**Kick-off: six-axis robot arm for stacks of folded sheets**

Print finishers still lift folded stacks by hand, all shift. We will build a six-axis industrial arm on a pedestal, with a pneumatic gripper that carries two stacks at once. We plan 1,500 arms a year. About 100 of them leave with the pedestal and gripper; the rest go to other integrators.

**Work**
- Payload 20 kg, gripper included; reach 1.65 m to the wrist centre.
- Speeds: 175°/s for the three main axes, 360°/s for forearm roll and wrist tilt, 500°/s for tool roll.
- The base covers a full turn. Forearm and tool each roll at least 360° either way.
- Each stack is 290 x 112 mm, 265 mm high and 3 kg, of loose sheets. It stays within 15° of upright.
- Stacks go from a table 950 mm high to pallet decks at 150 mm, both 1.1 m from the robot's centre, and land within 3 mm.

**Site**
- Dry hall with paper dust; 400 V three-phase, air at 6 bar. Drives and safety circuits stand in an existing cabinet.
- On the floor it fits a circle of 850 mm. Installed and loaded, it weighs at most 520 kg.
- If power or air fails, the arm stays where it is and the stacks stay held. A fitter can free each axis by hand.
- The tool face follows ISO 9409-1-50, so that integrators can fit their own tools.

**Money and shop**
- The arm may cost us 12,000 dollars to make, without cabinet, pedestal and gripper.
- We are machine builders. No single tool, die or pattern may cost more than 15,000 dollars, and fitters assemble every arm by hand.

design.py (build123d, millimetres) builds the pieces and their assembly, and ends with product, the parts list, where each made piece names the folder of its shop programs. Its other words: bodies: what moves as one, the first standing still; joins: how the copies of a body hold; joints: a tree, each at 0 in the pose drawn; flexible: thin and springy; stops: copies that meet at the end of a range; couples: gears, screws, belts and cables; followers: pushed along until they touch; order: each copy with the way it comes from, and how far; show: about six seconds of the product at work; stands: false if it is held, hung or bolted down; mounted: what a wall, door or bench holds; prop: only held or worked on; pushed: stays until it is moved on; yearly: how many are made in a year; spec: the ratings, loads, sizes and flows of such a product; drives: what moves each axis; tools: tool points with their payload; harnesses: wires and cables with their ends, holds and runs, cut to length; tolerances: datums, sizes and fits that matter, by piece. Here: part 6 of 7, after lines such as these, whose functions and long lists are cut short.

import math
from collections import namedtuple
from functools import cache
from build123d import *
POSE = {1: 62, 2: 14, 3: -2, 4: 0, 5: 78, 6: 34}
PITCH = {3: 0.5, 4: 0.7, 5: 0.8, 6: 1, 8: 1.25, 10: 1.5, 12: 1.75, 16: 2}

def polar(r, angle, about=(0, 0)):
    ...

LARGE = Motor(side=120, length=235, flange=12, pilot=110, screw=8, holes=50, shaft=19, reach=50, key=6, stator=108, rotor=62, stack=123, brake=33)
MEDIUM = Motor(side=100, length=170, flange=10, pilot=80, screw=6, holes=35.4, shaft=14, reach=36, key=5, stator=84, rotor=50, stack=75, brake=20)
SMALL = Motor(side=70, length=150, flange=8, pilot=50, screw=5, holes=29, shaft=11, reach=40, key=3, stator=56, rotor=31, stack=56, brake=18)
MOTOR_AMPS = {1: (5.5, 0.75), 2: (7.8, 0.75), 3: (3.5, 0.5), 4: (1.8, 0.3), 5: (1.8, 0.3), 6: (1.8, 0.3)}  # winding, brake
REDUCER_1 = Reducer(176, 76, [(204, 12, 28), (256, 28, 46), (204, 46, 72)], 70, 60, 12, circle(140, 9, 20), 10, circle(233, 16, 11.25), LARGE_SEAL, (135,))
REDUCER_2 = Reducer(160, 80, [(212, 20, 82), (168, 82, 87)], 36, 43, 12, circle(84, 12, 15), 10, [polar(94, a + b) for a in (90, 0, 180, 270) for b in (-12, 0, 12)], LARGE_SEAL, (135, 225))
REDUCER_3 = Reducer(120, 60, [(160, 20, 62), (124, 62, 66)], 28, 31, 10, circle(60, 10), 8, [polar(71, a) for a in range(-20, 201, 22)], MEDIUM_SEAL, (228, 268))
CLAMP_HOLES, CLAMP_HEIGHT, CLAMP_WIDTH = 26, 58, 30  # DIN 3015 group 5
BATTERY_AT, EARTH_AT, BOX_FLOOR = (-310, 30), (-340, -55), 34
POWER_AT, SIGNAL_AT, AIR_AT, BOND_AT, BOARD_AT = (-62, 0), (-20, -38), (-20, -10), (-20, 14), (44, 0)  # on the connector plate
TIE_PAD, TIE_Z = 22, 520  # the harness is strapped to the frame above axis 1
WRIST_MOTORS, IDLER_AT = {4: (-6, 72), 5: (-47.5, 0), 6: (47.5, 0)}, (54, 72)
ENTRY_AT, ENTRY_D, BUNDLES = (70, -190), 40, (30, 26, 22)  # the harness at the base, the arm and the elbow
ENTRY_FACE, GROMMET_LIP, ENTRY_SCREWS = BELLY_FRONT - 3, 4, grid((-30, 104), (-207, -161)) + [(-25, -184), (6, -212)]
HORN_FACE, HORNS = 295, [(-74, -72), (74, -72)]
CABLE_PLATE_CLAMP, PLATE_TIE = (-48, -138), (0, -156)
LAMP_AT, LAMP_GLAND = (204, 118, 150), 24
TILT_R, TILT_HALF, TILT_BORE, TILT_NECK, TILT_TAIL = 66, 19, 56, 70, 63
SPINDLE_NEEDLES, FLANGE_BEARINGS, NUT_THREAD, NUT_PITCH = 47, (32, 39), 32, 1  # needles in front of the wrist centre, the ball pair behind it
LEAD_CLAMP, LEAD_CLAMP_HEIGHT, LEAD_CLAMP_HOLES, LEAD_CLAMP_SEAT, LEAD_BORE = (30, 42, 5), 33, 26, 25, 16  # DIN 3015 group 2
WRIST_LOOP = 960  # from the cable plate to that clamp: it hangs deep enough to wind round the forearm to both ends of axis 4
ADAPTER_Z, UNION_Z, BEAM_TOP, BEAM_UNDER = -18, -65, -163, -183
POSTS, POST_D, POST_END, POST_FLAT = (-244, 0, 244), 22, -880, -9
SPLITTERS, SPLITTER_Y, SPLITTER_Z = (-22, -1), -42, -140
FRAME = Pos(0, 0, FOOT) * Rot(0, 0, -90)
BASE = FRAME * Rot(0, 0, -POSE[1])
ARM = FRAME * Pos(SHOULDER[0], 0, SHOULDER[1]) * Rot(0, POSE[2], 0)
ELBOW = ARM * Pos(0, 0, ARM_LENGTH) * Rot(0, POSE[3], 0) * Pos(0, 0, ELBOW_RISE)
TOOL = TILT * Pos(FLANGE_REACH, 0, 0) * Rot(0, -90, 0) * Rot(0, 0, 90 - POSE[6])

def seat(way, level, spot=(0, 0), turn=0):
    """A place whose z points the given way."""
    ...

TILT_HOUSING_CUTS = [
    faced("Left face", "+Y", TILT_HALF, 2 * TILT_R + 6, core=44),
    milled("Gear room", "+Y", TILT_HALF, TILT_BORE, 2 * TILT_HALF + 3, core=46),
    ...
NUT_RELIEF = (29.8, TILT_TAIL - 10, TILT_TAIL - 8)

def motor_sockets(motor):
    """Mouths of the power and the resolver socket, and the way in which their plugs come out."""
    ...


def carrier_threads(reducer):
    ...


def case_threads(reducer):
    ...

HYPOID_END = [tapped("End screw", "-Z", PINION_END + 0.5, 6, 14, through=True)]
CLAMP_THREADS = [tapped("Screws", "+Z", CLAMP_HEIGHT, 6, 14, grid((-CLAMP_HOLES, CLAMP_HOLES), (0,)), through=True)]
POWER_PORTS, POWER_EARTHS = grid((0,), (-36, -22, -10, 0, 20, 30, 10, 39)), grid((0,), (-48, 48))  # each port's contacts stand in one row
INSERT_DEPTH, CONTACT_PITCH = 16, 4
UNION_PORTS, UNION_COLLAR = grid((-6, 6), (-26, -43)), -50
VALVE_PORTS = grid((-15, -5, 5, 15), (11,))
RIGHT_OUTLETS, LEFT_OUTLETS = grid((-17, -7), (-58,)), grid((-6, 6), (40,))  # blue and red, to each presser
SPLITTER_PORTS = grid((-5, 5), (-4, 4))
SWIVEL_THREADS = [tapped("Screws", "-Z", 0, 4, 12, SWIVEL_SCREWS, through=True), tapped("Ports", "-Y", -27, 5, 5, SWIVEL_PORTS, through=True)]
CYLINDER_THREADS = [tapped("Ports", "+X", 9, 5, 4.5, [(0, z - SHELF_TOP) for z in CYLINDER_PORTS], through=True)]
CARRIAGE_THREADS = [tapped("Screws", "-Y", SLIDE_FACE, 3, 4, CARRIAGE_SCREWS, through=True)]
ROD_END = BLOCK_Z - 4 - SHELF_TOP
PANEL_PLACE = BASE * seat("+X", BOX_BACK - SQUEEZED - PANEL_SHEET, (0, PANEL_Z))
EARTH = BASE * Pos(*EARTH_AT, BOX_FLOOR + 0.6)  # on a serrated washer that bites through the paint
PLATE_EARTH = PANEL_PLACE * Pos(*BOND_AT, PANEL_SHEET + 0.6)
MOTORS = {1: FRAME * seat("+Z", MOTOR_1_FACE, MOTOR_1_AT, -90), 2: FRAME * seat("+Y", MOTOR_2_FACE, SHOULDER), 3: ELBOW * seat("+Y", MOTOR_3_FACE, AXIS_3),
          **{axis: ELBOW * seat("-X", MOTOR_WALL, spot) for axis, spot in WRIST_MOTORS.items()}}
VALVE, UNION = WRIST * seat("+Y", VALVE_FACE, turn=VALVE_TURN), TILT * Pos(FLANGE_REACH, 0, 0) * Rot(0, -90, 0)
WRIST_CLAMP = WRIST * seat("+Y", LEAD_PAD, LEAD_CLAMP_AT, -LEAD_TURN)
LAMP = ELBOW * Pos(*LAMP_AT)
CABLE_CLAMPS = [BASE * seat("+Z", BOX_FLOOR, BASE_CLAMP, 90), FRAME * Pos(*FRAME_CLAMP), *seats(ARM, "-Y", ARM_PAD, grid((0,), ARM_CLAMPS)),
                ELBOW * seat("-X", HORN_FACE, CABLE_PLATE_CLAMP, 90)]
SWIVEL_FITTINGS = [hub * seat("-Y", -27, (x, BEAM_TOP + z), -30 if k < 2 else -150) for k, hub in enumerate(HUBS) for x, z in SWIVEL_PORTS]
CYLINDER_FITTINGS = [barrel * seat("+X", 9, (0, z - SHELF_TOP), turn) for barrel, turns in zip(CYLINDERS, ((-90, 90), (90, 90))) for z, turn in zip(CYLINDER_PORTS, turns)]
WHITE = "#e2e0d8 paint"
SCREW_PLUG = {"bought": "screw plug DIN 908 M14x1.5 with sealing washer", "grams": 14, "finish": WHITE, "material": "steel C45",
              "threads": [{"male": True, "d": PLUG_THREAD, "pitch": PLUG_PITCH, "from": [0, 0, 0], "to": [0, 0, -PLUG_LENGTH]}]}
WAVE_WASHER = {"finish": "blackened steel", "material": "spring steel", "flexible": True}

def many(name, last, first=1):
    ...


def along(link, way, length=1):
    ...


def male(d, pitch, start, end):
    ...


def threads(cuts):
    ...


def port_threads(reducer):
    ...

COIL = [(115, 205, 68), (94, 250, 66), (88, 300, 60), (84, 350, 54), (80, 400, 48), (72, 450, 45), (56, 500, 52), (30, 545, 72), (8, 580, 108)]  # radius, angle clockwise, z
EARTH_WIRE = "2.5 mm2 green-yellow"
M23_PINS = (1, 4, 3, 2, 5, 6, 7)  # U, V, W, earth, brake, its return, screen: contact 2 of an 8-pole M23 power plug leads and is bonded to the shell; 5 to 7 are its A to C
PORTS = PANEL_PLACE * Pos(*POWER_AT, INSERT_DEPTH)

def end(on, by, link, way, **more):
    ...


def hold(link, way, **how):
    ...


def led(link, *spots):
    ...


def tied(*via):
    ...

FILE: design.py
def motor_ends(k):
    motor, housing = (LARGE, f"Large motor housing-{k}") if k < 3 else (MEDIUM, "Medium motor housing-1") if k == 3 else (SMALL, f"Small motor housing-{k - 3}")
    (mouths, out), plugs = motor_sockets(motor), ("M23 8", "M12 8") if motor is LARGE else ("Mini-Fit 2x4", "Micro-Fit 2x4")
    keyed = "by a coding peg in cavity 8 of motor 5" if k > 4 else "by the length of its branch"
    return {f"{name}{k}": end(housing, plug, MOTORS[k] * Pos(*mouth), out, row=along(MOTORS[k], "+X"), keyed=keyed, fitted_in_place=True)
            for name, plug, mouth in zip(("motor", "resolver"), plugs, mouths)}


def motor_cables(k):
    (amps, brake), size, d = MOTOR_AMPS[k], *((1.3, 7.3) if k == 2 else (0.75, 8) if k < 4 else (0.5, 7))
    power = [(f"U{k}", "brown", amps), (f"V{k}", "black", amps), (f"W{k}", "grey", amps), ("PE", "green-yellow", 0), (f"BRK{k}", "red", brake), ("GND", "blue", brake), ("PE", "screen", 0)]
    signals = [("EXC1" if k < 4 else "EXC2", "red"), ("GND", "blue"), (f"SIN{k}", "yellow"), ("GND", "green"), (f"COS{k}", "white"), ("GND", "brown"), ("GND", "screen")]
    cores = [[net, str(pin), str(M23_PINS[pin - 1] if k < 3 else pin), colour, load] for pin, (net, colour, load) in enumerate(power, 1)]
    jackets = [(f"3x{size} screened", cores[:3] + cores[6:]), (f"3x{size}", cores[3:6])] if k == 2 else [(f"6x{size} screened", cores)]
    return [*({"kind": f"{kind} torsion-rated robot cable 600 V {'orange' if k == 3 else 'black'}", "d": d, "from": f"port{k}", "to": f"motor{k}", "cores": inside} for kind, inside in jackets),
            {"kind": "6x0.14 screened robot cable black", "d": 5, "from": f"input{k}", "to": f"resolver{k}",
             "cores": [[net, str(pin), str(pin), colour, 0.01] for pin, (net, colour) in enumerate(signals, 1)]}]


def tube_length(spots, *tangents):
    return round(Edge.make_spline(spots, [Vector(way) for way in tangents]).length)


def air_tube(name, colour, start, finish, through, tie=None):
    """A tie holds it after the first of its points."""
    if tie:
        runs = [["in", tube_length([start["at"], through[0], tie["at"]], start["out"], tie["along"]), through[0], "tie"],
                ["tie", tube_length([tie["at"], *through[1:], finish["at"]], tie["along"], -Vector(finish["out"])), *through[1:], "out"]]
    else:
        runs = [["in", tube_length([start["at"], *through, finish["at"]], start["out"], -Vector(finish["out"])), *through, "out"]]
    return {"name": name, "ends": {"in": start, "out": finish}, "holds": {"tie": tie} if tie else {}, "runs": runs,
            "cables": [{"kind": f"{colour} PU hose", "d": 4, "from": "in", "to": "out"}]}


def gripper_tube(fitting, splitter, port, *through):
    start = end(f"Splitter-{splitter + 1}", "fitting", TOOL * Pos(SPLITTERS[splitter], SPLITTER_Y, SPLITTER_Z) * Pos(*SPLITTER_PORTS[port]), "-Z")
    finish = end(f"Elbow fitting-{fitting}", "fitting", (SWIVEL_FITTINGS + CYLINDER_FITTINGS)[fitting - 1] * Pos(15, 0, 9), "+X")
    return air_tube(f"Gripper tube {fitting}", ("blue", "red")[splitter], start, finish, led(TOOL, *through))


def presser_tube(fitting, colour, outlet, *through, post=None):
    """post: the angle and height at which it is tied to the middle post."""
    finish = end(f"Elbow fitting-{fitting}", "fitting", (SWIVEL_FITTINGS + CYLINDER_FITTINGS)[fitting - 1] * Pos(15, 0, 9), "+X")
    tie = post and hold(TOOL * Pos(*polar(POST_D / 2 + 2.5, post[0]), post[1]), "-Z", tie="Gripper post-2")
    return air_tube(f"Gripper tube {fitting}", colour, end("Union rotor-1", "fitting", TOOL * outlet, "+Z"), finish, led(TOOL, *through), tie)


MAIN_HARNESS = {
    "name": "Main harness", "after": "Earth washer-1",
    "ends": {
        **{f"port{k}": end("Power socket-1", "ferrule", PORTS * Pos(*spot), "+Z", row=along(PORTS, "+X"), pitch=CONTACT_PITCH, amps=40 if k < 3 else 16) for k, spot in enumerate(POWER_PORTS, 1)},
        "terminal": end("Power socket-1", "ferrule", PORTS * Pos(*POWER_EARTHS[0]), "+Z"),
        **{f"input{k}": {"board": "Measurement board-1", "ref": f"J{k}", "keyed": "numbered sleeve"} for k in POSE},
        **{name: plug for k in POSE for name, plug in motor_ends(k).items()},
        "release": {"board": "Brake release board-1", "ref": "J1"},
        "earth": end("Earth screw-1", "ring M5", EARTH, "+X", row=along(EARTH, "+Z"), after="Earth screw-1"),
        "inlet": end("Air inlet-1", "fitting", PANEL_PLACE * Pos(*AIR_AT, 14), "+Z"),
        "lamp": end("Lamp-1", "screw", LAMP * Pos(0, 0, -LAMP_GLAND), "-Z"),
        "coil": end("Valve-1", "M8 5", VALVE * Pos(-40, -8, 11), "-X"),
        "air": end("Valve-1", "fitting", VALVE * Pos(-40, 8, 11), "-X"),
    },
    "holds": {
        **{name: hold(place * Pos(0, 0, CLAMP_HEIGHT / 2), "+Y", by=copy, after=screw) for name, place, copy, screw in zip(
            ("base", "frame", "lower", "upper", "plate"), CABLE_CLAMPS, ["Base clamp-1", *many("Arm clamp", 3), "Elbow clamp-1"], many("Clamp screw", 10)[::2])},
        "tube": hold(FRAME * Pos(-3, 0, TIE_Z), "+Z", tie="Tie mount-1"),
        "entry": hold(ELBOW * Pos(ENTRY_FACE - GROMMET_LIP - 2, *ENTRY_AT), "+X", by="Grommet-1", after="Grommet-1"),
        "rear": hold(ELBOW * Pos(-20, 0, -22), "+X"),
        "tie": hold(ELBOW * Pos(HORN_FACE + 11, *PLATE_TIE), (0, 1, -1), tie="Cable plate-1", row=along(ELBOW, (0, 1, 1))),
        "wrist": hold(WRIST_CLAMP * Pos(0, 0, LEAD_CLAMP_HEIGHT / 2), "+X", by="Wrist clamp-1", after="Wrist clamp screw-1"),
    },
    "runs": [
        *([f"port{k}", length, "base"] for k, length in enumerate((170, 175, 170, 180, 185, 190, 180, 195), 1)), ["terminal", 175, "base"],
        *([f"input{k}", 174 + 5 * k, "base"] for k in POSE),
        ["release", 170, "base"], ["earth", 142, *led(BASE, (-300, -36, 48), (-274, -8, 58)), "base"], ["inlet", 170, "base"],
        ["base", 1090, *led(BASE, (-165, 6, 68), *((*polar(r, -angle), z) for r, angle, z in COIL), (0, 0, 150), (0, 0, 280)), "tube"],
        ["tube", 510, *led(FRAME, (-3, 50, 572), (-3, 105, 500), (-8, 125, 385), (-55, 125, 325), (-105, 90, 355)), "motor1"],
        ["tube", 400, *led(FRAME, (-6, 38, 560), (-10, 78, 500), (-12, 85, 400), (-45, 92, 355), (-76, 82, 385)), "resolver1"],
        ["tube", 285, *led(FRAME, (4, 35, 572), (20, 70, 540), (45, 75, 480)), "motor2"],
        ["tube", 275, *led(FRAME, (4, 30, 560), (16, 60, 520), (45, 90, 440)), "resolver2"],
        tied("tube", 485, *led(FRAME, (-20, -45, 574), (-55, -86, 520), (-66, -88, 430), (-66, -90, 345), (-40, -110, 292)), "frame"),
        tied("frame", 470, *led(FRAME, (10, -270, 330), (120, -285, 470)), "lower"),
        tied("lower", 422, *led(ARM, (-6, -228, 320)), "upper"),
        ["upper", 540, *led(ELBOW, (5, -275, -165), (50, -255, -80), (110, -195, -60), (215, -135, -110)), "plate"],
        tied("plate", 240, *led(ELBOW, (220, 45, -165)), "entry"),
        ["plate", 377, *led(ELBOW, (255, 70, -125), (225, 125, -40), (204, 120, 70)), "lamp"],
        ["entry", 245, *led(ELBOW, (40, 120, -195), (10, 173, -160)), "motor3"],
        ["entry", 215, *led(ELBOW, (45, 125, -195), (15, 160, -170)), "resolver3"],
        tied("entry", 295, *led(ELBOW, (58, 40, -185), (68, 5, -140), (68, 0, -75), (25, 0, -48)), "rear"),
        *(["rear", 160 if k == 4 else 130, *led(ELBOW, (-80, 0.6 * y, 0.6 * z - 8)), f"{name}{k}"] for k, (y, z) in WRIST_MOTORS.items() for name in ("motor", "resolver")),
        tied("upper", 610, *led(ELBOW, (15, -295, -165), (70, -275, -85), (170, -210, -80), (305, -104, -120)), "tie"),
        tied("tie", WRIST_LOOP, *led(ELBOW, (345, 85, -260), (440, 160, -330), (530, 200, -220), (560, 150, -60)), "wrist"),
        ["wrist", 100, "coil"], ["wrist", 110, "air"],
    ],
    "wires": [
        *([f"BRK{k}", f"release.{k}", f"port{k}.5", "AWG22 red", brake] for k, (_, brake) in MOTOR_AMPS.items()),
        ["+24V", "port7.1", "release.7", "AWG20 red", 3],
        ["GND", "port7.2", "release.8", "AWG20 blue", 3],
        ["PE", "terminal.1", "earth.1", EARTH_WIRE],
    ],
    "cables": [
        *(cable for k in POSE for cable in motor_cables(k)),
        {"kind": "2x0.25 robot cable black", "d": 4, "from": "port7", "to": "lamp", "cores": [["LAMP", "3", "1", "brown", 0.04], ["GND", "4", "2", "blue", 0.04]]},
        {"kind": "5x0.25 robot cable grey", "d": 8, "from": "port8", "to": "coil",
         "cores": [["+24V", "1", "1", "brown", 0.02], ["FINGERS", "2", "2", "white", 0.04], ["GND", "3", "3", "blue", 0.1], ["PRESSERS", "4", "4", "black", 0.04], ["AIR_OK", "5", "5", "grey", 0.01]]},
        {"kind": "black PU hose", "d": 8, "from": "inlet", "to": "air"},
    ],
}
HARNESSES = [
    MAIN_HARNESS,
    {"name": "Signal lead", "after": "Signal socket-1",
     "ends": {"socket": end("Signal socket-1", "solder", PANEL_PLACE * Pos(*SIGNAL_AT, 10), "+Z"), "board": {"board": "Measurement board-1", "ref": "J7"}},
     "runs": [{"via": ["socket", 55, "board"], "cover": "twisted"}],
     "wires": [[net, f"socket.{pin}", f"board.{pin}", f"AWG24 {colour}", 0.1] for pin, (net, colour) in enumerate([("+24V", "red"), ("GND", "blue"), ("A", "white"), ("B", "brown")], 1)]},
    {"name": "Plate earth lead", "after": "Earth washer-2",
     "ends": {"terminal": end("Power socket-1", "ferrule", PORTS * Pos(*POWER_EARTHS[1]), "+Z"),
              "plate": end("Plate earth screw-1", "ring M5", PLATE_EARTH, "+Y", row=along(PLATE_EARTH, "+Z"), after="Plate earth screw-1")},
     "runs": [["terminal", 75, "plate"]],
     "wires": [["PE", "terminal.1", "plate.1", EARTH_WIRE]]},
    {"name": "Battery lead", "after": "Panel gasket-1",
     "ends": {"pack": end("Battery-1", "lead", BASE * Pos(BATTERY_AT[0] - 15, BATTERY_AT[1], BOX_FLOOR + 9), "-X"), "board": {"board": "Measurement board-1", "ref": "J8"}},
     "runs": [["pack", 115, "board"]],
     "wires": [["BAT", "pack.1", "board.1", "AWG24 red", 0.02], ["GND", "pack.2", "board.2", "AWG24 black", 0.02]]},
    # Wrist tubes 1 and 2 feed the splitters of the fingers, 3 and 4 the outlets of the pressers
    *(air_tube(f"Wrist tube {k + 1}", colour, end("Valve-1", "fitting", VALVE * seat("+X", 40, VALVE_PORTS[k]), "+Z"), end("Union ring-1", "fitting", UNION * seat("-Y", -42, UNION_PORTS[k]), "+Z"),
               led(UNION, (30, 100, -12 - 6 * k), (-70, 20, -52 - 6 * k), (-40, -80, -42 - 6 * k))) for k, colour in enumerate(("blue", "red") * 2)),
    gripper_tube(1, 0, 0, (-55, -62, -205), (-105, -68, -215), (-150, -66, -185)),
    gripper_tube(2, 1, 0, (-45, -70, -215), (-105, -74, -222), (-150, -72, -175)),
    gripper_tube(3, 1, 1, (-50, -40, -182)),  # actuators 2 and 4 are piped crosswise: they swing the other way
    gripper_tube(4, 0, 1, (-62, -38, -160)),
    gripper_tube(5, 0, 3, (34, -42, -174)),
    gripper_tube(6, 1, 3, (50, -46, -168)),
    gripper_tube(7, 1, 2, (35, -58, -198), (90, -60, -206), (132, -52, -178)),
    gripper_tube(8, 0, 2, (20, -72, -208), (95, -74, -212), (150, -72, -172)),
    presser_tube(9, "red", seat("-Z", UNION_Z - 6, LEFT_OUTLETS[0]), (-10, 55, -172), (-50, -18, -262), (-108, -42, -235), post=(170, -232)),
    presser_tube(10, "blue", seat("-Z", UNION_Z - 6, LEFT_OUTLETS[1]), (2, 56, -178), (-45, -5, -280), (-100, -36, -286), post=(125, -250)),
    presser_tube(11, "red", seat("+X", 38, RIGHT_OUTLETS[1]), (85, -22, -68), (120, -42, -105)),
    presser_tube(12, "blue", seat("+X", 38, RIGHT_OUTLETS[0]), (80, -40, -75), (108, -62, -150), (122, -50, -260)),
]

product = {
    "name": "Six-axis industrial robot arm with stack gripper",
    "yearly": 1500,  # of the arm; pedestal and gripper are built in far smaller lots
    "pieces": {
        "Base": {"folder": "base", "material": "ductile iron", "finish": WHITE},
        "Cable tube": {"folder": "cable_tube", "material": "steel C45", "finish": "steel"},
        "Base clamp": {"bought": "split cable clamp DIN 3015 group 5, bore 30, with tapped cover plate", "grams": 110, "finish": WHITE, "material": "aluminium A380", "threads": threads(CLAMP_THREADS)},
        "Clamp screw": {"bought": "ISO4762 M6x70", "finish": WHITE},
        "Blanking plug": {"bought": "ISO4026 M8x8"},
        "Large O-ring": {"bought": "O-ring 107x1.5 NBR 70", "grams": 0.8, "finish": "black rubber", "material": "rubber NBR"},
        "Frame": {"folder": "frame", "material": "ductile iron", "finish": WHITE},
        "Cable tube seal": {"bought": "radial shaft seal 60x75x8 FKM", "grams": 21.1, "finish": "black rubber", "material": "rubber FKM"},
        "Centre gear bearing inner ring": {"bought": "ball bearing 61814 70x90x10", "grams": 49, "finish": "steel", "material": "bearing steel 100Cr6"},
        "Centre gear bearing outer ring": {"bought": "ball bearing 61814 70x90x10", "grams": 91, "finish": "steel", "material": "bearing steel 100Cr6"},
        "Reducer 1 O-ring": {"bought": "O-ring 207x1.5 NBR 70", "grams": 1.5, "finish": "black rubber", "material": "rubber NBR"},
        "Reducer 1 carrier": {"bought": "hollow two-stage cycloidal reducer 35.75:1, 980 Nm, 2450 Nm peak, with centre gear and oil seal", "grams": 7200, "finish": "steel", "material": "alloy steel 42CrMo4", "threads": threads(carrier_threads(REDUCER_1))},
        "Reducer 1 case": {"bought": "hollow two-stage cycloidal reducer 35.75:1, 980 Nm, 2450 Nm peak, with centre gear and oil seal", "grams": 7600, "finish": WHITE, "material": "alloy steel 42CrMo4", "threads": port_threads(REDUCER_1)},
        "Reducer 1 disc": {"bought": "hollow two-stage cycloidal reducer 35.75:1, 980 Nm, 2450 Nm peak, with centre gear and oil seal", "grams": 1000, "finish": "steel", "material": "alloy steel 42CrMo4"},
        "Reducer 1 crank": {"bought": "hollow two-stage cycloidal reducer 35.75:1, 980 Nm, 2450 Nm peak, with centre gear and oil seal", "grams": 300, "finish": "steel", "material": "alloy steel 42CrMo4"},
        "Reducer 1 input gear": {"bought": "hollow two-stage cycloidal reducer 35.75:1, 980 Nm, 2450 Nm peak, with centre gear and oil seal", "grams": 2000, "finish": "steel", "material": "alloy steel 42CrMo4"},
        "Reducer 1 case screw": {"bought": "ISO4762 M10x35", "finish": WHITE},
        "Reducer 1 carrier screw": {"bought": "ISO4762 M12x40"},
        "Large motor housing": {"bought": "AC servo motor 3 kW 11.5 Nm at standstill 4700 rpm 400 V with resolver, shaft seal and 24 V brake 18 Nm", "grams": 2200, "finish": WHITE, "material": "aluminium 6063-T6"},
        "Large motor stator": {"bought": "AC servo motor 3 kW 11.5 Nm at standstill 4700 rpm 400 V with resolver, shaft seal and 24 V brake 18 Nm", "grams": 5400, "finish": "copper", "material": "electrical steel M270-35A"},
        "Large motor rotor": {"bought": "AC servo motor 3 kW 11.5 Nm at standstill 4700 rpm 400 V with resolver, shaft seal and 24 V brake 18 Nm", "grams": 2850, "finish": "steel", "material": "alloy steel 42CrMo4"},
        "Large motor brake": {"bought": "AC servo motor 3 kW 11.5 Nm at standstill 4700 rpm 400 V with resolver, shaft seal and 24 V brake 18 Nm", "grams": 1300, "finish": "blackened steel", "material": "steel C45"},
        "Large motor resolver": {"bought": "AC servo motor 3 kW 11.5 Nm at standstill 4700 rpm 400 V with resolver, shaft seal and 24 V brake 18 Nm", "grams": 200, "finish": "brass", "material": "electrical steel M270-35A"},
        "Axis 1 pinion": {"folder": "axis_1_pinion", "material": "case-hardening steel 16MnCr5", "finish": "steel"},
        "Large motor screw": {"bought": "ISO4762 M8x25"},
        "Oil plug": SCREW_PLUG,
        "Filler plug": {"bought": "ISO4026 M10x10"},
        "Vent plug": {"bought": "gearbox breather M10 with 0.2 bar relief valve", "grams": 13, "finish": "brass", "material": "brass CW617N", "threads": [male(10, PITCH[10], 3, -10)]},
        "Oil drain plug": SCREW_PLUG,
        "Edge bush": {"bought": "push-in cable bush for a 56 mm hole", "grams": 11, "finish": "black plastic", "material": "PA6"},
        "Tie mount": {"bought": "heavy-duty cable tie mount for M6", "grams": 5, "finish": "black plastic", "material": "PA6-GF30"},
        "Tie mount screw": {"bought": "ISO7380 M6x12"},
        "Stop slider": {"folder": "stop_slider", "material": "alloy steel 42CrMo4", "finish": "blackened steel"},
        "Stop keeper": {"folder": "stop_keeper", "material": "structural steel S355", "finish": WHITE},
        "Keeper screw": {"bought": "ISO10642 M6x16"},
        "Axis 1 buffer": {"bought": "polyurethane buffer pad 36x12x10, 95 Shore A", "grams": 5, "finish": "black rubber", "material": "TPU"},
        "Axis 2 buffer": {"bought": "polyurethane buffer 46x60x60 on a steel insert, 95 Shore A", "grams": 243, "finish": WHITE, "material": "TPU"},
        "Axis 3 buffer": {"bought": "polyurethane buffer 24x52x44 on a steel insert, 95 Shore A", "grams": 85, "finish": WHITE, "material": "TPU"},
        "Axis 2 buffer screw": {"bought": "ISO4762 M8x20"},
        "Axis 3 buffer screw": {"bought": "ISO4762 M6x16"},
        "Stop bracket": {"folder": "stop_bracket", "material": "mild steel S235", "finish": "zinc steel"},
        "Stop pin": {"folder": "stop_pin", "material": "mild steel S235", "finish": "zinc steel"},
        "Stop screw": {"bought": "ISO4762 M8x20"},
        "Reducer 2 carrier": {"bought": "two-stage cycloidal reducer 161:1, 1225 Nm at 15 rpm, 1700 Nm at 5 rpm, 3060 Nm peak, with oil seal", "grams": 4900, "finish": "steel", "material": "alloy steel 42CrMo4", "threads": threads(carrier_threads(REDUCER_2))},
        "Reducer 2 case": {"bought": "two-stage cycloidal reducer 161:1, 1225 Nm at 15 rpm, 1700 Nm at 5 rpm, 3060 Nm peak, with oil seal", "grams": 5900, "finish": WHITE, "material": "alloy steel 42CrMo4", "threads": threads(case_threads(REDUCER_2)) + port_threads(REDUCER_2)},
        "Reducer 2 disc": {"bought": "two-stage cycloidal reducer 161:1, 1225 Nm at 15 rpm, 1700 Nm at 5 rpm, 3060 Nm peak, with oil seal", "grams": 900, "finish": "steel", "material": "alloy steel 42CrMo4"},
        "Reducer 2 crank": {"bought": "two-stage cycloidal reducer 161:1, 1225 Nm at 15 rpm, 1700 Nm at 5 rpm, 3060 Nm peak, with oil seal", "grams": 350, "finish": "steel", "material": "alloy steel 42CrMo4"},
        "Reducer 2 input gear": {"bought": "two-stage cycloidal reducer 161:1, 1225 Nm at 15 rpm, 1700 Nm at 5 rpm, 3060 Nm peak, with oil seal", "grams": 350, "finish": "steel", "material": "alloy steel 42CrMo4"},
        "Reducer 2 carrier screw": {"bought": "ISO4762 M12x40"},
        "Reducer 2 O-ring": {"bought": "O-ring 171x1.5 NBR 70", "grams": 1.2, "finish": "black rubber", "material": "rubber NBR"},
        "Cable bracket": {"folder": "cable_bracket", "material": "mild steel S235", "finish": WHITE},
        "Bracket screw": {"bought": "ISO4762 M6x12", "finish": WHITE},
        "Arm clamp": {"bought": "split cable clamp DIN 3015 group 5, bore 26", "grams": 70, "finish": WHITE, "material": "PA6-GF30"},
        "Lock nut": {"bought": "ISO7040 M6"},
        "Lower arm": {"folder": "lower_arm", "material": "ductile iron", "finish": WHITE},
        "Inner shoulder screw": {"bought": "ISO4762 M10x35"},
        "Shoulder screw": {"bought": "ISO4762 M10x65", "finish": WHITE},
        "Damper": {"bought": "polyurethane damper 60x60x12 on a steel insert", "grams": 70, "finish": "black rubber", "material": "TPU"},
        "Damper screw": {"bought": "ISO4762 M6x16"},
        "Elbow housing": {"folder": "elbow_housing", "material": "aluminium A356", "finish": WHITE},
        "Drain plug": {"bought": "ISO4026 M6x8"},
        "Medium O-ring": {"bought": "O-ring 77x1.5 NBR 70", "grams": 0.6, "finish": "black rubber", "material": "rubber NBR"},
        "Motor 3 O-ring": {"bought": "O-ring 84x1.5 NBR 70", "grams": 0.6, "finish": "black rubber", "material": "rubber NBR"},
        "Pressure ring": {"folder": "pressure_ring", "material": "wear steel 450 HB", "finish": "steel"},
        "Reducer 3 carrier": {"bought": "two-stage cycloidal reducer 161:1, 480 Nm at 15 rpm, 665 Nm at 5 rpm, 1200 Nm peak, with oil seal", "grams": 2200, "finish": "steel", "material": "alloy steel 42CrMo4", "threads": threads(carrier_threads(REDUCER_3))},
        "Reducer 3 case": {"bought": "two-stage cycloidal reducer 161:1, 480 Nm at 15 rpm, 665 Nm at 5 rpm, 1200 Nm peak, with oil seal", "grams": 2900, "finish": WHITE, "material": "alloy steel 42CrMo4", "threads": threads(case_threads(REDUCER_3)) + port_threads(REDUCER_3)},
        "Reducer 3 disc": {"bought": "two-stage cycloidal reducer 161:1, 480 Nm at 15 rpm, 665 Nm at 5 rpm, 1200 Nm peak, with oil seal", "grams": 380, "finish": "steel", "material": "alloy steel 42CrMo4"},
        "Reducer 3 crank": {"bought": "two-stage cycloidal reducer 161:1, 480 Nm at 15 rpm, 665 Nm at 5 rpm, 1200 Nm peak, with oil seal", "grams": 120, "finish": "steel", "material": "alloy steel 42CrMo4"},
        "Reducer 3 input gear": {"bought": "two-stage cycloidal reducer 161:1, 480 Nm at 15 rpm, 665 Nm at 5 rpm, 1200 Nm peak, with oil seal", "grams": 150, "finish": "steel", "material": "alloy steel 42CrMo4"},
        "Reducer 3 carrier screw": {"bought": "ISO4762 M10x30"},
        "Reducer 3 O-ring": {"bought": "O-ring 127x1.5 NBR 70", "grams": 0.9, "finish": "black rubber", "material": "rubber NBR"},
        "Medium motor housing": {"bought": "AC servo motor 1.4 kW 4.7 Nm at standstill 4700 rpm 400 V with resolver, shaft seal and 24 V brake 7.5 Nm", "grams": 1460, "finish": "black paint", "material": "aluminium 6063-T6"},
        "Medium motor stator": {"bought": "AC servo motor 1.4 kW 4.7 Nm at standstill 4700 rpm 400 V with resolver, shaft seal and 24 V brake 7.5 Nm", "grams": 2370, "finish": "copper", "material": "electrical steel M270-35A"},
        "Medium motor rotor": {"bought": "AC servo motor 1.4 kW 4.7 Nm at standstill 4700 rpm 400 V with resolver, shaft seal and 24 V brake 7.5 Nm", "grams": 1340, "finish": "steel", "material": "alloy steel 42CrMo4"},
        "Medium motor brake": {"bought": "AC servo motor 1.4 kW 4.7 Nm at standstill 4700 rpm 400 V with resolver, shaft seal and 24 V brake 7.5 Nm", "grams": 700, "finish": "blackened steel", "material": "steel C45"},
        "Medium motor resolver": {"bought": "AC servo motor 1.4 kW 4.7 Nm at standstill 4700 rpm 400 V with resolver, shaft seal and 24 V brake 7.5 Nm", "grams": 150, "finish": "brass", "material": "electrical steel M270-35A"},
        "Medium motor screw": {"bought": "ISO4762 M6x20"},
        "Entry plate": {"folder": "entry_plate", "material": "mild steel S235", "finish": WHITE},
        "Entry screw": {"bought": "ISO4762 M5x10", "finish": WHITE},
        "Grommet": {"bought": "split cable grommet 22x40", "grams": 12, "finish": "black rubber", "material": "rubber NBR"},
        "Elbow screw": {"bought": "ISO4762 M8x50", "finish": WHITE},
        "Idler bearing inner ring": {"bought": "BEARING 6000"},
        "Idler bearing outer ring": {"bought": "BEARING 6000"},
        "Inner shaft bearing inner ring": {"bought": "BEARING 6800"},
        "Inner shaft bearing outer ring": {"bought": "BEARING 6800"},
        "Idler shaft": {"folder": "idler_shaft", "material": "case-hardening steel 16MnCr5", "finish": "steel"},
        "Short key": {"bought": "parallel key DIN 6885 A 4x4x10", "grams": 1, "finish": "steel", "material": "steel C45"},
        "Idler gear": {"folder": "idler_gear", "material": "case-hardening steel 16MnCr5", "finish": "steel"},
        "Dowel": {"bought": "ISO2338 6x16"},
        "Forearm": {"folder": "forearm", "material": "ductile iron", "finish": WHITE},
        "Rear tube bearing inner ring": {"bought": "ball bearing 6012 60x95x18", "grams": 147, "finish": "steel", "material": "bearing steel 100Cr6"},
        "Rear tube bearing outer ring": {"bought": "ball bearing 6012 60x95x18", "grams": 273, "finish": "steel", "material": "bearing steel 100Cr6"},
        "Front tube bearing inner ring": {"bought": "ball bearing 61913 65x90x13", "grams": 77, "finish": "steel", "material": "bearing steel 100Cr6"},
        "Front tube bearing outer ring": {"bought": "ball bearing 61913 65x90x13", "grams": 143, "finish": "steel", "material": "bearing steel 100Cr6"},
        "Tube seal": {"bought": "radial shaft seal 72x92x10 FKM", "grams": 42.6, "finish": "black rubber", "material": "rubber FKM"},
        "Tubular shaft": {"folder": "tubular_shaft", "material": "alloy steel 42CrMo4", "finish": "steel"},
        "Tube shim": {"bought": "shim ring DIN 988 60x75x0.5", "grams": 6, "finish": "steel", "material": "steel C45"},
        "Axis 4 wheel": {"folder": "axis_4_wheel", "material": "case-hardening steel 16MnCr5", "finish": "steel"},
        "Take-up wheel": {"folder": "take_up_wheel", "material": "case-hardening steel 16MnCr5", "finish": "steel"},
        "Outer shaft bearing inner ring": {"bought": "BEARING 6805"},
        "Outer shaft bearing outer ring": {"bought": "BEARING 6805"},
        "Wheel screw": {"bought": "ISO4762 M6x35"},
        "Take-up screw": {"bought": "ISO4762 M8x20"},
        "Idler wave washer": {**WAVE_WASHER, "bought": "overlap wave spring that clings in a 26 mm bearing seat, free height 3.2, 60 N at 2", "grams": 0.3},
        "Outer shaft wave washer": {**WAVE_WASHER, "bought": "overlap wave spring that clings in a 37 mm bearing seat, free height 3.8, 90 N at 2", "grams": 0.5},
        "Inner shaft wave washer": {**WAVE_WASHER, "bought": "overlap wave spring that clings in a 19 mm bearing seat, free height 3, 30 N at 2", "grams": 0.2},

        "Outer shaft": {"folder": "outer_shaft", "material": "alloy steel 42CrMo4", "finish": "steel"},
        "Wrist flange": {"folder": "wrist_flange", "material": "ductile iron", "finish": WHITE},
        "Flange screw": {"bought": "ISO4762 M8x20"},
        "Outer shaft seal": {"bought": "radial shaft seal 25x32x4 FKM", "grams": 2.1, "finish": "black rubber", "material": "rubber FKM"},
        "Inner shaft seal": {"bought": "radial shaft seal 12x16x3 FKM", "grams": 0.4, "finish": "black rubber", "material": "rubber FKM"},
        "Axis 5 wheel": {"folder": "axis_5_wheel", "material": "case-hardening steel 16MnCr5", "finish": "steel"},
        "Outer shaft gear": {"folder": "outer_shaft_gear", "material": "case-hardening steel 16MnCr5", "finish": "steel"},
        "Inner shaft": {"folder": "inner_shaft", "material": "alloy steel 42CrMo4", "finish": "steel"},
        "Axis 6 wheel": {"folder": "axis_6_wheel", "material": "case-hardening steel 16MnCr5", "finish": "steel"},
        "Inner shaft gear": {"folder": "inner_shaft_gear", "material": "case-hardening steel 16MnCr5", "finish": "steel"},
        "Forearm screw": {"bought": "ISO4762 M8x25", "finish": WHITE},
        "Small motor housing": {"bought": "AC servo motor 0.7 kW 2 Nm at standstill 6000 rpm 400 V with resolver, shaft seal and 24 V brake 2 Nm", "grams": 750, "finish": "black paint", "material": "aluminium 6063-T6"},
        "Small motor stator": {"bought": "AC servo motor 0.7 kW 2 Nm at standstill 6000 rpm 400 V with resolver, shaft seal and 24 V brake 2 Nm", "grams": 950, "finish": "copper", "material": "electrical steel M270-35A"},
        "Small motor rotor": {"bought": "AC servo motor 0.7 kW 2 Nm at standstill 6000 rpm 400 V with resolver, shaft seal and 24 V brake 2 Nm", "grams": 480, "finish": "steel", "material": "alloy steel 42CrMo4"},
        "Small motor brake": {"bought": "AC servo motor 0.7 kW 2 Nm at standstill 6000 rpm 400 V with resolver, shaft seal and 24 V brake 2 Nm", "grams": 350, "finish": "blackened steel", "material": "steel C45"},
        "Small motor resolver": {"bought": "AC servo motor 0.7 kW 2 Nm at standstill 6000 rpm 400 V with resolver, shaft seal and 24 V brake 2 Nm", "grams": 70, "finish": "brass", "material": "electrical steel M270-35A"},
        "Small O-ring": {"bought": "O-ring 54x1.5 NBR 70", "grams": 0.3, "finish": "black rubber", "material": "rubber NBR"},
        "Wrist motor pinion": {"folder": "wrist_motor_pinion", "material": "case-hardening steel 16MnCr5", "finish": "steel"},
        "Small motor screw": {"bought": "ISO4762 M5x16"},
        "Wrist O-ring": {"bought": "O-ring 117x2 NBR 70", "grams": 1.4, "finish": "black rubber", "material": "rubber NBR"},
        "Wrist fork": {"folder": "wrist_fork", "material": "aluminium A356", "finish": WHITE},
        "Wrist dowel": {"bought": "ISO2338 6x16"},
        "Grease plug": SCREW_PLUG,
        "Pinion needle bearing": {"bought": "drawn cup needle roller bearing HK1412 14x20x12", "grams": 10.5, "finish": "steel", "material": "bearing steel 100Cr6"},
        "Stub shim": {"bought": "shim ring DIN 988 37x47x0.5", "grams": 2.6, "finish": "steel", "material": "steel C45"},
        "Wheel shim": {"folder": "wheel_shim", "material": "stainless steel 304", "finish": "stainless steel"},
        "Trunnion dowel": {"bought": "ISO2338 6x50"},
        "Stub bearing inner ring": {"bought": "BEARING 6204"},
        "Stub bearing outer ring": {"bought": "BEARING 6204"},
        "Drive trunnion": {"folder": "drive_trunnion", "material": "alloy steel 42CrMo4", "finish": "steel"},
        "Hypoid wheel": {"bought": "hypoid reducer gear set 40:2, 90 Nm, lapped pair", "grams": 400, "finish": "steel", "material": "case-hardening steel 16MnCr5"},
        "Hypoid screw": {"bought": "ISO4762 M6x12"},
        "Trunnion seal": {"bought": "radial shaft seal 80x96x7 FKM", "grams": 26, "finish": "black rubber", "material": "rubber FKM"},
        "Tilt housing": {"folder": "tilt_housing", "material": "ductile iron", "finish": WHITE, "threads": threads(cut for cut in TILT_HOUSING_CUTS if cut.size == NUT_THREAD)},
        "Flange bearing inner ring": {"bought": "angular-contact ball bearing 71903 AC 17x30x7, of a back-to-back pair", "grams": 6, "finish": "steel", "material": "bearing steel 100Cr6"},
        "Flange bearing outer ring": {"bought": "angular-contact ball bearing 71903 AC 17x30x7, of a back-to-back pair", "grams": 11, "finish": "steel", "material": "bearing steel 100Cr6"},
        "Spindle needle bearing": {"bought": "drawn cup needle roller bearing HK2516 25x32x16", "grams": 27, "finish": "steel", "material": "bearing steel 100Cr6"},
        "Seal collar": {"folder": "seal_collar", "material": "steel C45", "finish": WHITE},
        "Spindle shim": {"bought": "shim ring DIN 988 17x24x0.5", "grams": 0.9, "finish": "steel", "material": "steel C45"},
        "Spindle washer": {"bought": "heavy washer DIN 7349 8.4x21x4", "grams": 9, "finish": "steel", "material": "steel C45"},
        "Spindle screw": {"bought": "ISO4762 M8x20"},
        "Inner spacer": {"folder": "inner_spacer", "material": "steel C45", "finish": "steel"},
        "Bearing nut": {"folder": "bearing_nut", "material": "steel C45", "finish": WHITE, "threads": [male(NUT_THREAD, NUT_PITCH, NUT_RELIEF[2], TILT_TAIL)]},
        "Flange seal": {"bought": "radial shaft seal 25x32x4 FKM", "grams": 2.1, "finish": "black rubber", "material": "rubber FKM"},
        "Tool flange": {"folder": "tool_flange", "material": "alloy steel 42CrMo4", "finish": "steel"},
        "Long key": {"bought": "parallel key DIN 6885 A 4x4x16", "grams": 2, "finish": "steel", "material": "steel C45"},
        "Mitre gear": {"bought": "hardened and lapped mitre gear module 2.5, 20 teeth, square bore 18", "grams": 105, "finish": "steel", "material": "case-hardening steel 16MnCr5"},
        "Mitre shim": {"bought": "shim ring DIN 988 22x30x0.5", "grams": 1.3, "finish": "steel", "material": "steel C45"},
        "Mitre washer": {"bought": "countersunk shaft end washer 25x3.5 for M5", "grams": 12, "finish": "steel", "material": "steel C45"},
        "Mitre screw": {"bought": "ISO10642 M5x16"},
        "End washer": {"bought": "heavy washer DIN 7349 6.4x17x3", "grams": 4.6, "finish": "steel", "material": "steel C45"},
        "End screw": {"bought": "ISO4762 M6x16"},
        "Torque pin": {"bought": "ISO2338 6x80"},
        "Bearing trunnion": {"folder": "bearing_trunnion", "material": "alloy steel 42CrMo4", "finish": "steel"},
        "Tilt bearing inner ring": {"bought": "sealed ball bearing 61816-2RS 80x100x10", "grams": 53, "finish": "steel", "material": "bearing steel 100Cr6"},
        "Tilt bearing outer ring": {"bought": "sealed ball bearing 61816-2RS 80x100x10", "grams": 97, "finish": "steel", "material": "bearing steel 100Cr6"},
        "Cross shaft needle bearing": {"bought": "drawn cup needle roller bearing HK2512 25x32x12", "grams": 20, "finish": "steel", "material": "bearing steel 100Cr6"},
        "Cross shaft": {"folder": "cross_shaft", "material": "alloy steel 42CrMo4", "finish": "steel"},
        "Trunnion screw": {"bought": "ISO10642 M5x55"},
        "Cover O-ring": {"bought": "O-ring 104x1.5 NBR 70", "grams": 0.7, "finish": "black rubber", "material": "rubber NBR"},
        "Wrist cover": {"folder": "wrist_cover", "material": "aluminium A356", "finish": WHITE},
        "Cover screw": {"bought": "ISO4762 M5x16", "finish": WHITE},
        "End cap": {"bought": "end cap seal VK 65x7", "grams": 25, "finish": WHITE, "material": "steel DC01"},
        "Pinion carrier": {"folder": "pinion_carrier", "material": "aluminium 6061-T6", "finish": "aluminium"},
        "Hypoid pinion": {"bought": "hypoid reducer gear set 40:2, 90 Nm, lapped pair", "grams": 95, "finish": "steel", "material": "case-hardening steel 16MnCr5", "threads": threads(HYPOID_END)},
        "Pinion shim": {"bought": "shim ring DIN 988 12x18x0.5", "grams": 0.6, "finish": "steel", "material": "steel C45"},
        "Pinion bearing inner ring": {"bought": "sealed double-row angular-contact ball bearing 5301 12x37x19", "grams": 31, "finish": "steel", "material": "bearing steel 100Cr6"},
        "Pinion bearing outer ring": {"bought": "sealed double-row angular-contact ball bearing 5301 12x37x19", "grams": 59, "finish": "steel", "material": "bearing steel 100Cr6"},
        "Pinion gear": {"folder": "pinion_gear", "material": "case-hardening steel 16MnCr5", "finish": "steel"},
        "Carrier screw": {"bought": "ISO4762 M5x25"},
        "Wrist screw": {"bought": "ISO4762 M8x35"},
        "Valve": {"bought": "block of two 5/2 spring-return solenoid valves 24 V 1 W with inlet non-return valve, pressure switch, push-in fittings and exhaust silencers", "grams": 170, "finish": "black plastic", "material": "aluminium 6061-T6"},
        "Valve screw": {"bought": "ISO4762 M4x25"},
        "Wrist clamp": {"bought": "split cable clamp DIN 3015 group 2, bore 16, with rounded mouths", "grams": 25, "finish": WHITE, "material": "PA6-GF30"},
        "Wrist clamp screw": {"bought": "ISO4762 M6x35"},
        "Cable plate": {"folder": "cable_plate", "material": "mild steel S235", "finish": WHITE},
        "Elbow clamp": {"bought": "split cable clamp DIN 3015 group 5, bore 22, with tapped cover plate", "grams": 120, "finish": WHITE, "material": "aluminium A380", "threads": threads(CLAMP_THREADS)},
        "Cable plate screw": {"bought": "ISO4762 M8x16", "finish": WHITE},
        "Lamp bracket": {"folder": "lamp_bracket", "material": "mild steel S235", "finish": WHITE},
        "Lamp": {"bought": "signal lamp 24 V 1 W LED", "grams": 45, "finish": WHITE, "material": "PC", "threads": [male(16, 1.5, 0, -16)]},
        "Lamp lens": {"bought": "signal lamp 24 V 1 W LED", "grams": 5, "finish": "#f2d518 plastic", "material": "PC"},
        "Thin nut": {"bought": "ISO4035 M16x1.5"},
        "Lamp bracket screw": {"bought": "ISO7380 M6x12", "finish": WHITE},
        "Battery": {"bought": "lithium primary battery pack 7.2 V 2.4 Ah with fuse, Schottky blocking diode and lead", "grams": 48, "finish": "#2a56a8 plastic", "material": "ABS"},
        "Battery screw": {"bought": "ISO4762 M4x10"},
        "Earth washer": {"bought": "serrated washer DIN 6798 A 5.3", "grams": 0.3, "finish": "zinc steel", "material": "steel C45"},
        "Earth screw": {"bought": "ISO4762 M5x12"},
        "Plate earth screw": {"bought": "ISO4762 M5x8"},
        "Panel gasket": {"folder": "panel_gasket", "material": "rubber NBR", "finish": "black rubber"},
        "Connector plate": {"folder": "connector_plate", "material": "aluminium 5052-H32", "finish": WHITE},
        "Standoff": {"bought": "STANDOFF M3x10"},
        "Measurement board": {"folder": "measurement_board", "material": "FR4", "finish": "green plastic"},
        "Board screw": {"bought": "ISO4762 M3x6"},
        "Power socket": {"bought": "heavy-duty modular bulkhead socket size 24B, 500 V: two modules of 3 x 40 A + 4 x 10 A, two of 20 x 16 A", "grams": 420, "finish": "grey paint", "material": "aluminium A380"},
        "Power socket screw": {"bought": "ISO4762 M4x8"},
        "Signal socket": {"bought": "M23 flange socket, 12 poles", "grams": 45, "finish": "chrome", "material": "zinc"},
        "Signal socket screw": {"bought": "ISO4762 M3x8"},
        "Air inlet": {"bought": "bulkhead push-in fitting M12x1 for 8 mm hose", "grams": 22, "finish": "chrome", "material": "brass CW617N", "threads": [male(12, 1, 0, 14)]},
        "Panel screw": {"bought": "ISO7380 M5x12"},
        "Hatch gasket": {"folder": "hatch_gasket", "material": "rubber NBR", "finish": "black rubber"},
        "Hatch cover": {"folder": "hatch_cover", "material": "aluminium 5052-H32", "finish": WHITE},
        "Button membrane": {"folder": "button_membrane", "material": "rubber NBR", "finish": "black rubber"},
        "Brake release board": {"folder": "brake_release_board", "material": "FR4", "finish": "green plastic"},
        "Bottom pan": {"folder": "bottom_pan", "material": "steel DC01", "finish": "black paint"},
        "Pan screw": {"bought": "ISO4762 M5x10"},
        "Rear gasket": {"folder": "rear_gasket", "material": "rubber NBR", "finish": "black rubber"},
        "Rear cover": {"folder": "rear_cover", "material": "aluminium A356", "finish": WHITE},
        "Side gasket": {"folder": "side_gasket", "material": "rubber NBR", "finish": "black rubber"},
        "Side cover": {"folder": "side_cover", "material": "aluminium A356", "finish": WHITE},
        "Floor plate": {"folder": "floor_plate", "material": "mild steel S235", "finish": "#d4d2c8 paint"},
        "Pedestal tube": {"folder": "pedestal_tube", "material": "mild steel S235", "finish": "#d4d2c8 paint"},
        "Pedestal top": {"folder": "pedestal_top", "material": "mild steel S235", "finish": "#d4d2c8 paint"},
        "Foot pad": {"folder": "foot_pad", "material": "mild steel S235", "finish": "#d4d2c8 paint"},
        "Guide sleeve": {"bought": "guide sleeve 25x17x21, hardened", "grams": 42, "finish": "steel", "material": "steel C45"},
        "Foot washer": {"bought": "ISO7089 M16"},
        "Foot bolt": {"bought": "ISO4762 M16x70", "finish": "blackened steel"},
        "Adapter": {"folder": "adapter", "material": "aluminium 6061-T6", "finish": "black anodised"},
        "Tool screw": {"bought": "ISO4762 M6x20"},
        "Tie rod": {"bought": "ROD M6x190"},
        "Gripper beam": {"folder": "gripper_beam", "material": "aluminium 6061-T6", "finish": "aluminium"},
        "Finger bush": {"bought": "flanged plain bush 20x23x11.5", "grams": 13, "finish": "brass", "material": "phosphor bronze"},
        "Gripper post": {"folder": "gripper_post", "material": "aluminium 6061-T6", "finish": "aluminium"},
        "Post screw": {"bought": "ISO4762 M8x30"},
        "Swivel actuator": {"bought": "pneumatic vane swivel actuator, 2.5 Nm at 6 bar, ball-bearing shaft, adjustable stops set to 90 degrees", "grams": 400, "finish": "#9c9ca2 paint", "material": "aluminium A380", "threads": threads(SWIVEL_THREADS)},
        "Swivel shaft": {"bought": "pneumatic vane swivel actuator, 2.5 Nm at 6 bar, ball-bearing shaft, adjustable stops set to 90 degrees", "grams": 50, "finish": "steel", "material": "stainless steel 420"},
        "Actuator screw": {"bought": "ISO4762 M4x30"},
        "Finger hub": {"folder": "finger_hub", "material": "stainless steel 303", "finish": "stainless steel"},
        "Hub circlip": {"bought": "circlip DIN 471 20x1.2", "grams": 1.3, "finish": "blackened steel", "material": "spring steel", "flexible": True},
        "Shaft set screw": {"bought": "ISO4026 M5x16"},
        "Finger rod": {"folder": "finger_rod", "material": "stainless steel 304", "finish": "stainless steel"},
        "Swivel finger": {"folder": "swivel_finger", "material": "stainless steel 304", "finish": "stainless steel"},
        "Rod set screw": {"bought": "ISO4026 M5x20"},
        "Gripper crossbar": {"folder": "gripper_crossbar", "material": "aluminium 6061-T6", "finish": "aluminium"},
        "Crossbar screw": {"bought": "ISO7380 M5x16"},
        "Rail": {"bought": "miniature linear guide 12 x 166", "grams": 105, "finish": "steel", "material": "stainless steel 420"},
        "Carriage": {"bought": "miniature linear guide 12 x 166", "grams": 54, "finish": "steel", "material": "stainless steel 420", "threads": threads(CARRIAGE_THREADS)},
        "Rail screw": {"bought": "ISO4762 M3x10"},
        "Slide plate": {"folder": "slide_plate", "material": "aluminium 6061-T6", "finish": "aluminium"},
        "Presser": {"folder": "presser", "material": "stainless steel 304", "finish": "stainless steel"},
        "Presser screw": {"bought": "ISO4762 M3x8"},
        "Carriage screw": {"bought": "ISO4762 M3x8"},
        "Cylinder bracket": {"folder": "cylinder_bracket", "material": "aluminium 5052-H32", "finish": "aluminium"},
        "Cylinder": {"bought": "pneumatic cylinder ISO 6432 16 x 100", "grams": 110, "finish": "stainless steel", "material": "stainless steel 304", "threads": [male(16, 1.5, 0, -16), *threads(CYLINDER_THREADS)]},
        "Piston rod": {"bought": "pneumatic cylinder ISO 6432 16 x 100", "grams": 60, "finish": "chrome", "material": "stainless steel 304", "threads": [male(6, 1, ROD_END, ROD_END + 13)]},
        "Rod block": {"folder": "rod_block", "material": "aluminium 6061-T6", "finish": "aluminium"},
        "Ear screw": {"bought": "ISO7380 M5x10"},
        "Block screw": {"bought": "ISO4762 M4x25"},
        "Elbow fitting": {"bought": "push-in elbow M5 for 4 mm tube, with throttle", "grams": 5, "finish": "black plastic", "material": "PBT-GF30", "threads": [male(5, 0.8, 0, -4)]},
        "Column": {"folder": "column", "material": "aluminium 6061-T6", "finish": "aluminium"},
        "Gripper dowel": {"bought": "ISO2338 6x16"},
        "Union rotor": {"bought": "four-way pneumatic rotary union", "grams": 300, "finish": "black paint", "material": "aluminium 6061-T6"},
        "Union ring": {"bought": "four-way pneumatic rotary union", "grams": 90, "finish": "black paint", "material": "aluminium 6061-T6"},
        "Union bush": {"bought": "rubber bush 6x10x12, 50 Shore A", "grams": 0.7, "finish": "black rubber", "material": "rubber NBR"},
        "Splitter": {"bought": "push-in distributor, 8 mm stem to four 4 mm tubes", "grams": 14, "finish": "black plastic", "material": "PBT-GF30"},
        "Paper stack": {"bought": "stack of folded paper sheets", "grams": 3000, "finish": "#f1ecee plastic", "material": "card", "prop": True},
    },
    "bodies": {
        "base": ["Base-1"],
        "stop slider": ["Stop slider-1"],
        "frame": [*many("Clamp screw", 4, 3), *many("Large O-ring", 4, 2), "Frame-1", "Cable tube seal-1", "Centre gear bearing outer ring-1",
            "Reducer 1 O-ring-1", "Reducer 1 case-1", *many("Reducer 1 case screw", 16), *many("Large motor housing", 2), *many("Large motor stator", 2),
            *many("Large motor brake", 2), *many("Large motor resolver", 2), *many("Large motor screw", 8), "Oil plug-1", "Filler plug-1", "Vent plug-1",
            "Oil drain plug-1", "Tie mount-1", "Tie mount screw-1",
            "Stop bracket-1", "Stop pin-1", *many("Stop screw", 4), "Reducer 2 carrier-1", *many("Reducer 2 disc", 2), *many("Reducer 2 crank", 3),
            *many("Reducer 2 carrier screw", 12), "Cable bracket-1", *many("Bracket screw", 2), "Arm clamp-1", *many("Lock nut", 2)],
        "centre gear": ["Centre gear bearing inner ring-1", "Reducer 1 input gear-1"],
        "rotor 1": ["Large motor rotor-1", "Axis 1 pinion-1"],
        "lower arm": [*many("Clamp screw", 8, 5), "Oil plug-2", "Oil plug-3", "Oil plug-5", "Oil plug-6", "Reducer 2 case-1", "Reducer 2 O-ring-1",
            *many("Arm clamp", 3, 2), "Lower arm-1", *many("Inner shoulder screw", 3), *many("Shoulder screw", 9), "Damper-1", "Damper screw-1",
            "Reducer 3 case-1", "Reducer 3 O-ring-1", *many("Elbow screw", 11), *many("Axis 2 buffer", 2), *many("Axis 2 buffer screw", 2),
            *many("Axis 3 buffer", 2), *many("Axis 3 buffer screw", 2)],
        "rotor 2": ["Large motor rotor-2", "Reducer 2 input gear-1"],
        "elbow": [*many("Clamp screw", 10, 9), *many("Blanking plug", 10, 7), "Oil plug-4", "Oil plug-7", "Elbow housing-1",
            "Drain plug-1", "Medium O-ring-1", "Motor 3 O-ring-1", "Pressure ring-1", "Reducer 3 carrier-1", *many("Reducer 3 disc", 2), *many("Reducer 3 crank", 3),
            *many("Reducer 3 carrier screw", 10), "Medium motor housing-1", "Medium motor stator-1", "Medium motor brake-1", "Medium motor resolver-1",
            *many("Medium motor screw", 4), "Grommet-1", "Entry plate-1", *many("Entry screw", 6),
            *many("Idler bearing outer ring", 2), "Idler wave washer-1", "Inner shaft bearing outer ring-1", *many("Dowel", 2),
            "Forearm-1", "Rear tube bearing outer ring-1", "Front tube bearing outer ring-1", "Tube seal-1", *many("Forearm screw", 7),
            *many("Small motor housing", 3), *many("Small motor stator", 3), *many("Small motor brake", 3), *many("Small motor resolver", 3),
            *many("Small O-ring", 3), *many("Small motor screw", 12), *many("Cover screw", 20, 9), "Cable plate-1", "Elbow clamp-1",
            *many("Cable plate screw", 2), "Lamp bracket-1", "Lamp-1", "Lamp lens-1", "Thin nut-1", *many("Lamp bracket screw", 2), "Rear gasket-1",
            "Rear cover-1", "Side gasket-1", "Side cover-1"],
        "rotor 3": ["Reducer 3 input gear-1", "Medium motor rotor-1"],
        "idler": [*many("Idler bearing inner ring", 2), "Idler shaft-1", "Short key-1", "Idler gear-1"],
        "inner shaft": [*many("Inner shaft bearing inner ring", 2), *many("Short key", 5, 4), "Inner shaft-1", "Axis 6 wheel-1", "Inner shaft gear-1"],
        "wrist": ["Inner shaft bearing outer ring-2", "Rear tube bearing inner ring-1", "Front tube bearing inner ring-1", "Tubular shaft-1", "Tube shim-1",
            "Axis 4 wheel-1", "Take-up wheel-1", *many("Outer shaft bearing outer ring", 2), *many("Wheel screw", 8), "Wrist flange-1", *many("Flange screw", 8),
            "Outer shaft seal-1", "Wrist O-ring-1", "Wrist fork-1", *many("Stub bearing outer ring", 2), "Trunnion seal-1", "Tilt bearing outer ring-1",
            "Cover O-ring-1", "Wrist cover-1", *many("Cover screw", 8), "End cap-1", "Pinion carrier-1", *many("Pinion bearing outer ring", 2),
            *many("Carrier screw", 4), *many("Wrist screw", 4), "Valve-1", *many("Valve screw", 2), *many("Wrist dowel", 2), *many("Grease plug", 6),
            *many("Pinion needle bearing", 2), *many("Stub shim", 2), *many("Take-up screw", 4), "Outer shaft wave washer-1", "Inner shaft wave washer-1",
            "Wrist clamp-1", *many("Wrist clamp screw", 2)],
        "outer shaft": [*many("Short key", 3, 2), *many("Outer shaft bearing inner ring", 2), "Outer shaft-1", "Inner shaft seal-1", "Axis 5 wheel-1",
            "Outer shaft gear-1"],
        "rotor 4": ["Small motor rotor-1", "Wrist motor pinion-1"],
        "rotor 5": ["Small motor rotor-2", "Wrist motor pinion-2"],
        "rotor 6": ["Small motor rotor-3", "Wrist motor pinion-3"],
        "tilt": [*many("Oil plug", 9, 8), "Stub bearing inner ring-1", "Drive trunnion-1", "Hypoid wheel-1", *many("Hypoid screw", 8), "Tilt housing-1",
            *many("Flange bearing outer ring", 2), "Spindle needle bearing-1", "Seal collar-1", "Bearing nut-1", "Flange seal-1", "Torque pin-1", "Bearing trunnion-1",
            "Tilt bearing inner ring-1", "Cross shaft needle bearing-1", "Wheel shim-1", *many("Trunnion dowel", 2), *many("Trunnion screw", 6), "Union ring-1", "Union bush-1"],
        "tool": [*many("Lock nut", 6, 3), "Dowel-3", *many("Flange bearing inner ring", 2), "Inner spacer-1", "Tool flange-1", "Spindle shim-1", "Mitre gear-1",
            "Spindle washer-1", "Spindle screw-1", *many("Thin nut", 3, 2), "Adapter-1", *many("Tool screw", 4), *many("Tie rod", 4), "Gripper beam-1",
            *many("Finger bush", 4), *many("Gripper post", 3), *many("Post screw", 3), *many("Swivel actuator", 4), *many("Actuator screw", 12),
            *many("Gripper crossbar", 2), *many("Crossbar screw", 12), *many("Rail", 2), *many("Rail screw", 6), *many("Cylinder bracket", 2),
            *many("Cylinder", 2), *many("Ear screw", 4), *many("Elbow fitting", 12), "Column-1", *many("Gripper dowel", 3), "Union rotor-1", *many("Splitter", 2)],
        "cross shaft": ["Stub bearing inner ring-2", "Hypoid wheel-2", *many("Hypoid screw", 16, 9), "Mitre shim-1", "Mitre gear-2", "Mitre washer-1", "Mitre screw-1",
            "Wheel shim-2", "Cross shaft-1"],
        "pinion 5": ["Long key-1", "End washer-1", "End screw-1", "Hypoid pinion-1", "Pinion shim-1", "Pinion bearing inner ring-1", "Pinion gear-1"],
        "pinion 6": ["Long key-2", "End washer-2", "End screw-2", "Hypoid pinion-2", "Pinion shim-2", "Pinion bearing inner ring-2", "Pinion gear-2"],
        "finger 1": ["Swivel shaft-1", "Finger hub-1", "Hub circlip-1", "Shaft set screw-1", "Finger rod-1", "Swivel finger-1", "Rod set screw-1"],
        "finger 2": ["Swivel shaft-2", "Finger hub-2", "Hub circlip-2", "Shaft set screw-2", "Finger rod-2", "Swivel finger-2", "Rod set screw-2"],
        "finger 3": ["Swivel shaft-3", "Finger hub-3", "Hub circlip-3", "Shaft set screw-3", "Finger rod-3", "Swivel finger-3", "Rod set screw-3"],
        "finger 4": ["Swivel shaft-4", "Finger hub-4", "Hub circlip-4", "Shaft set screw-4", "Finger rod-4", "Swivel finger-4", "Rod set screw-4"],
        "left presser": ["Carriage-1", "Slide plate-1", "Presser-1", *many("Presser screw", 4), *many("Carriage screw", 4), "Piston rod-1", "Rod block-1",
            *many("Block screw", 4)],
        "right presser": ["Carriage-2", "Slide plate-2", "Presser-2", *many("Presser screw", 8, 5), *many("Carriage screw", 8, 5), "Piston rod-2", "Rod block-2",
            *many("Block screw", 8, 5)],
        "left stack": ["Paper stack-1"],
        "right stack": ["Paper stack-2"],
    },
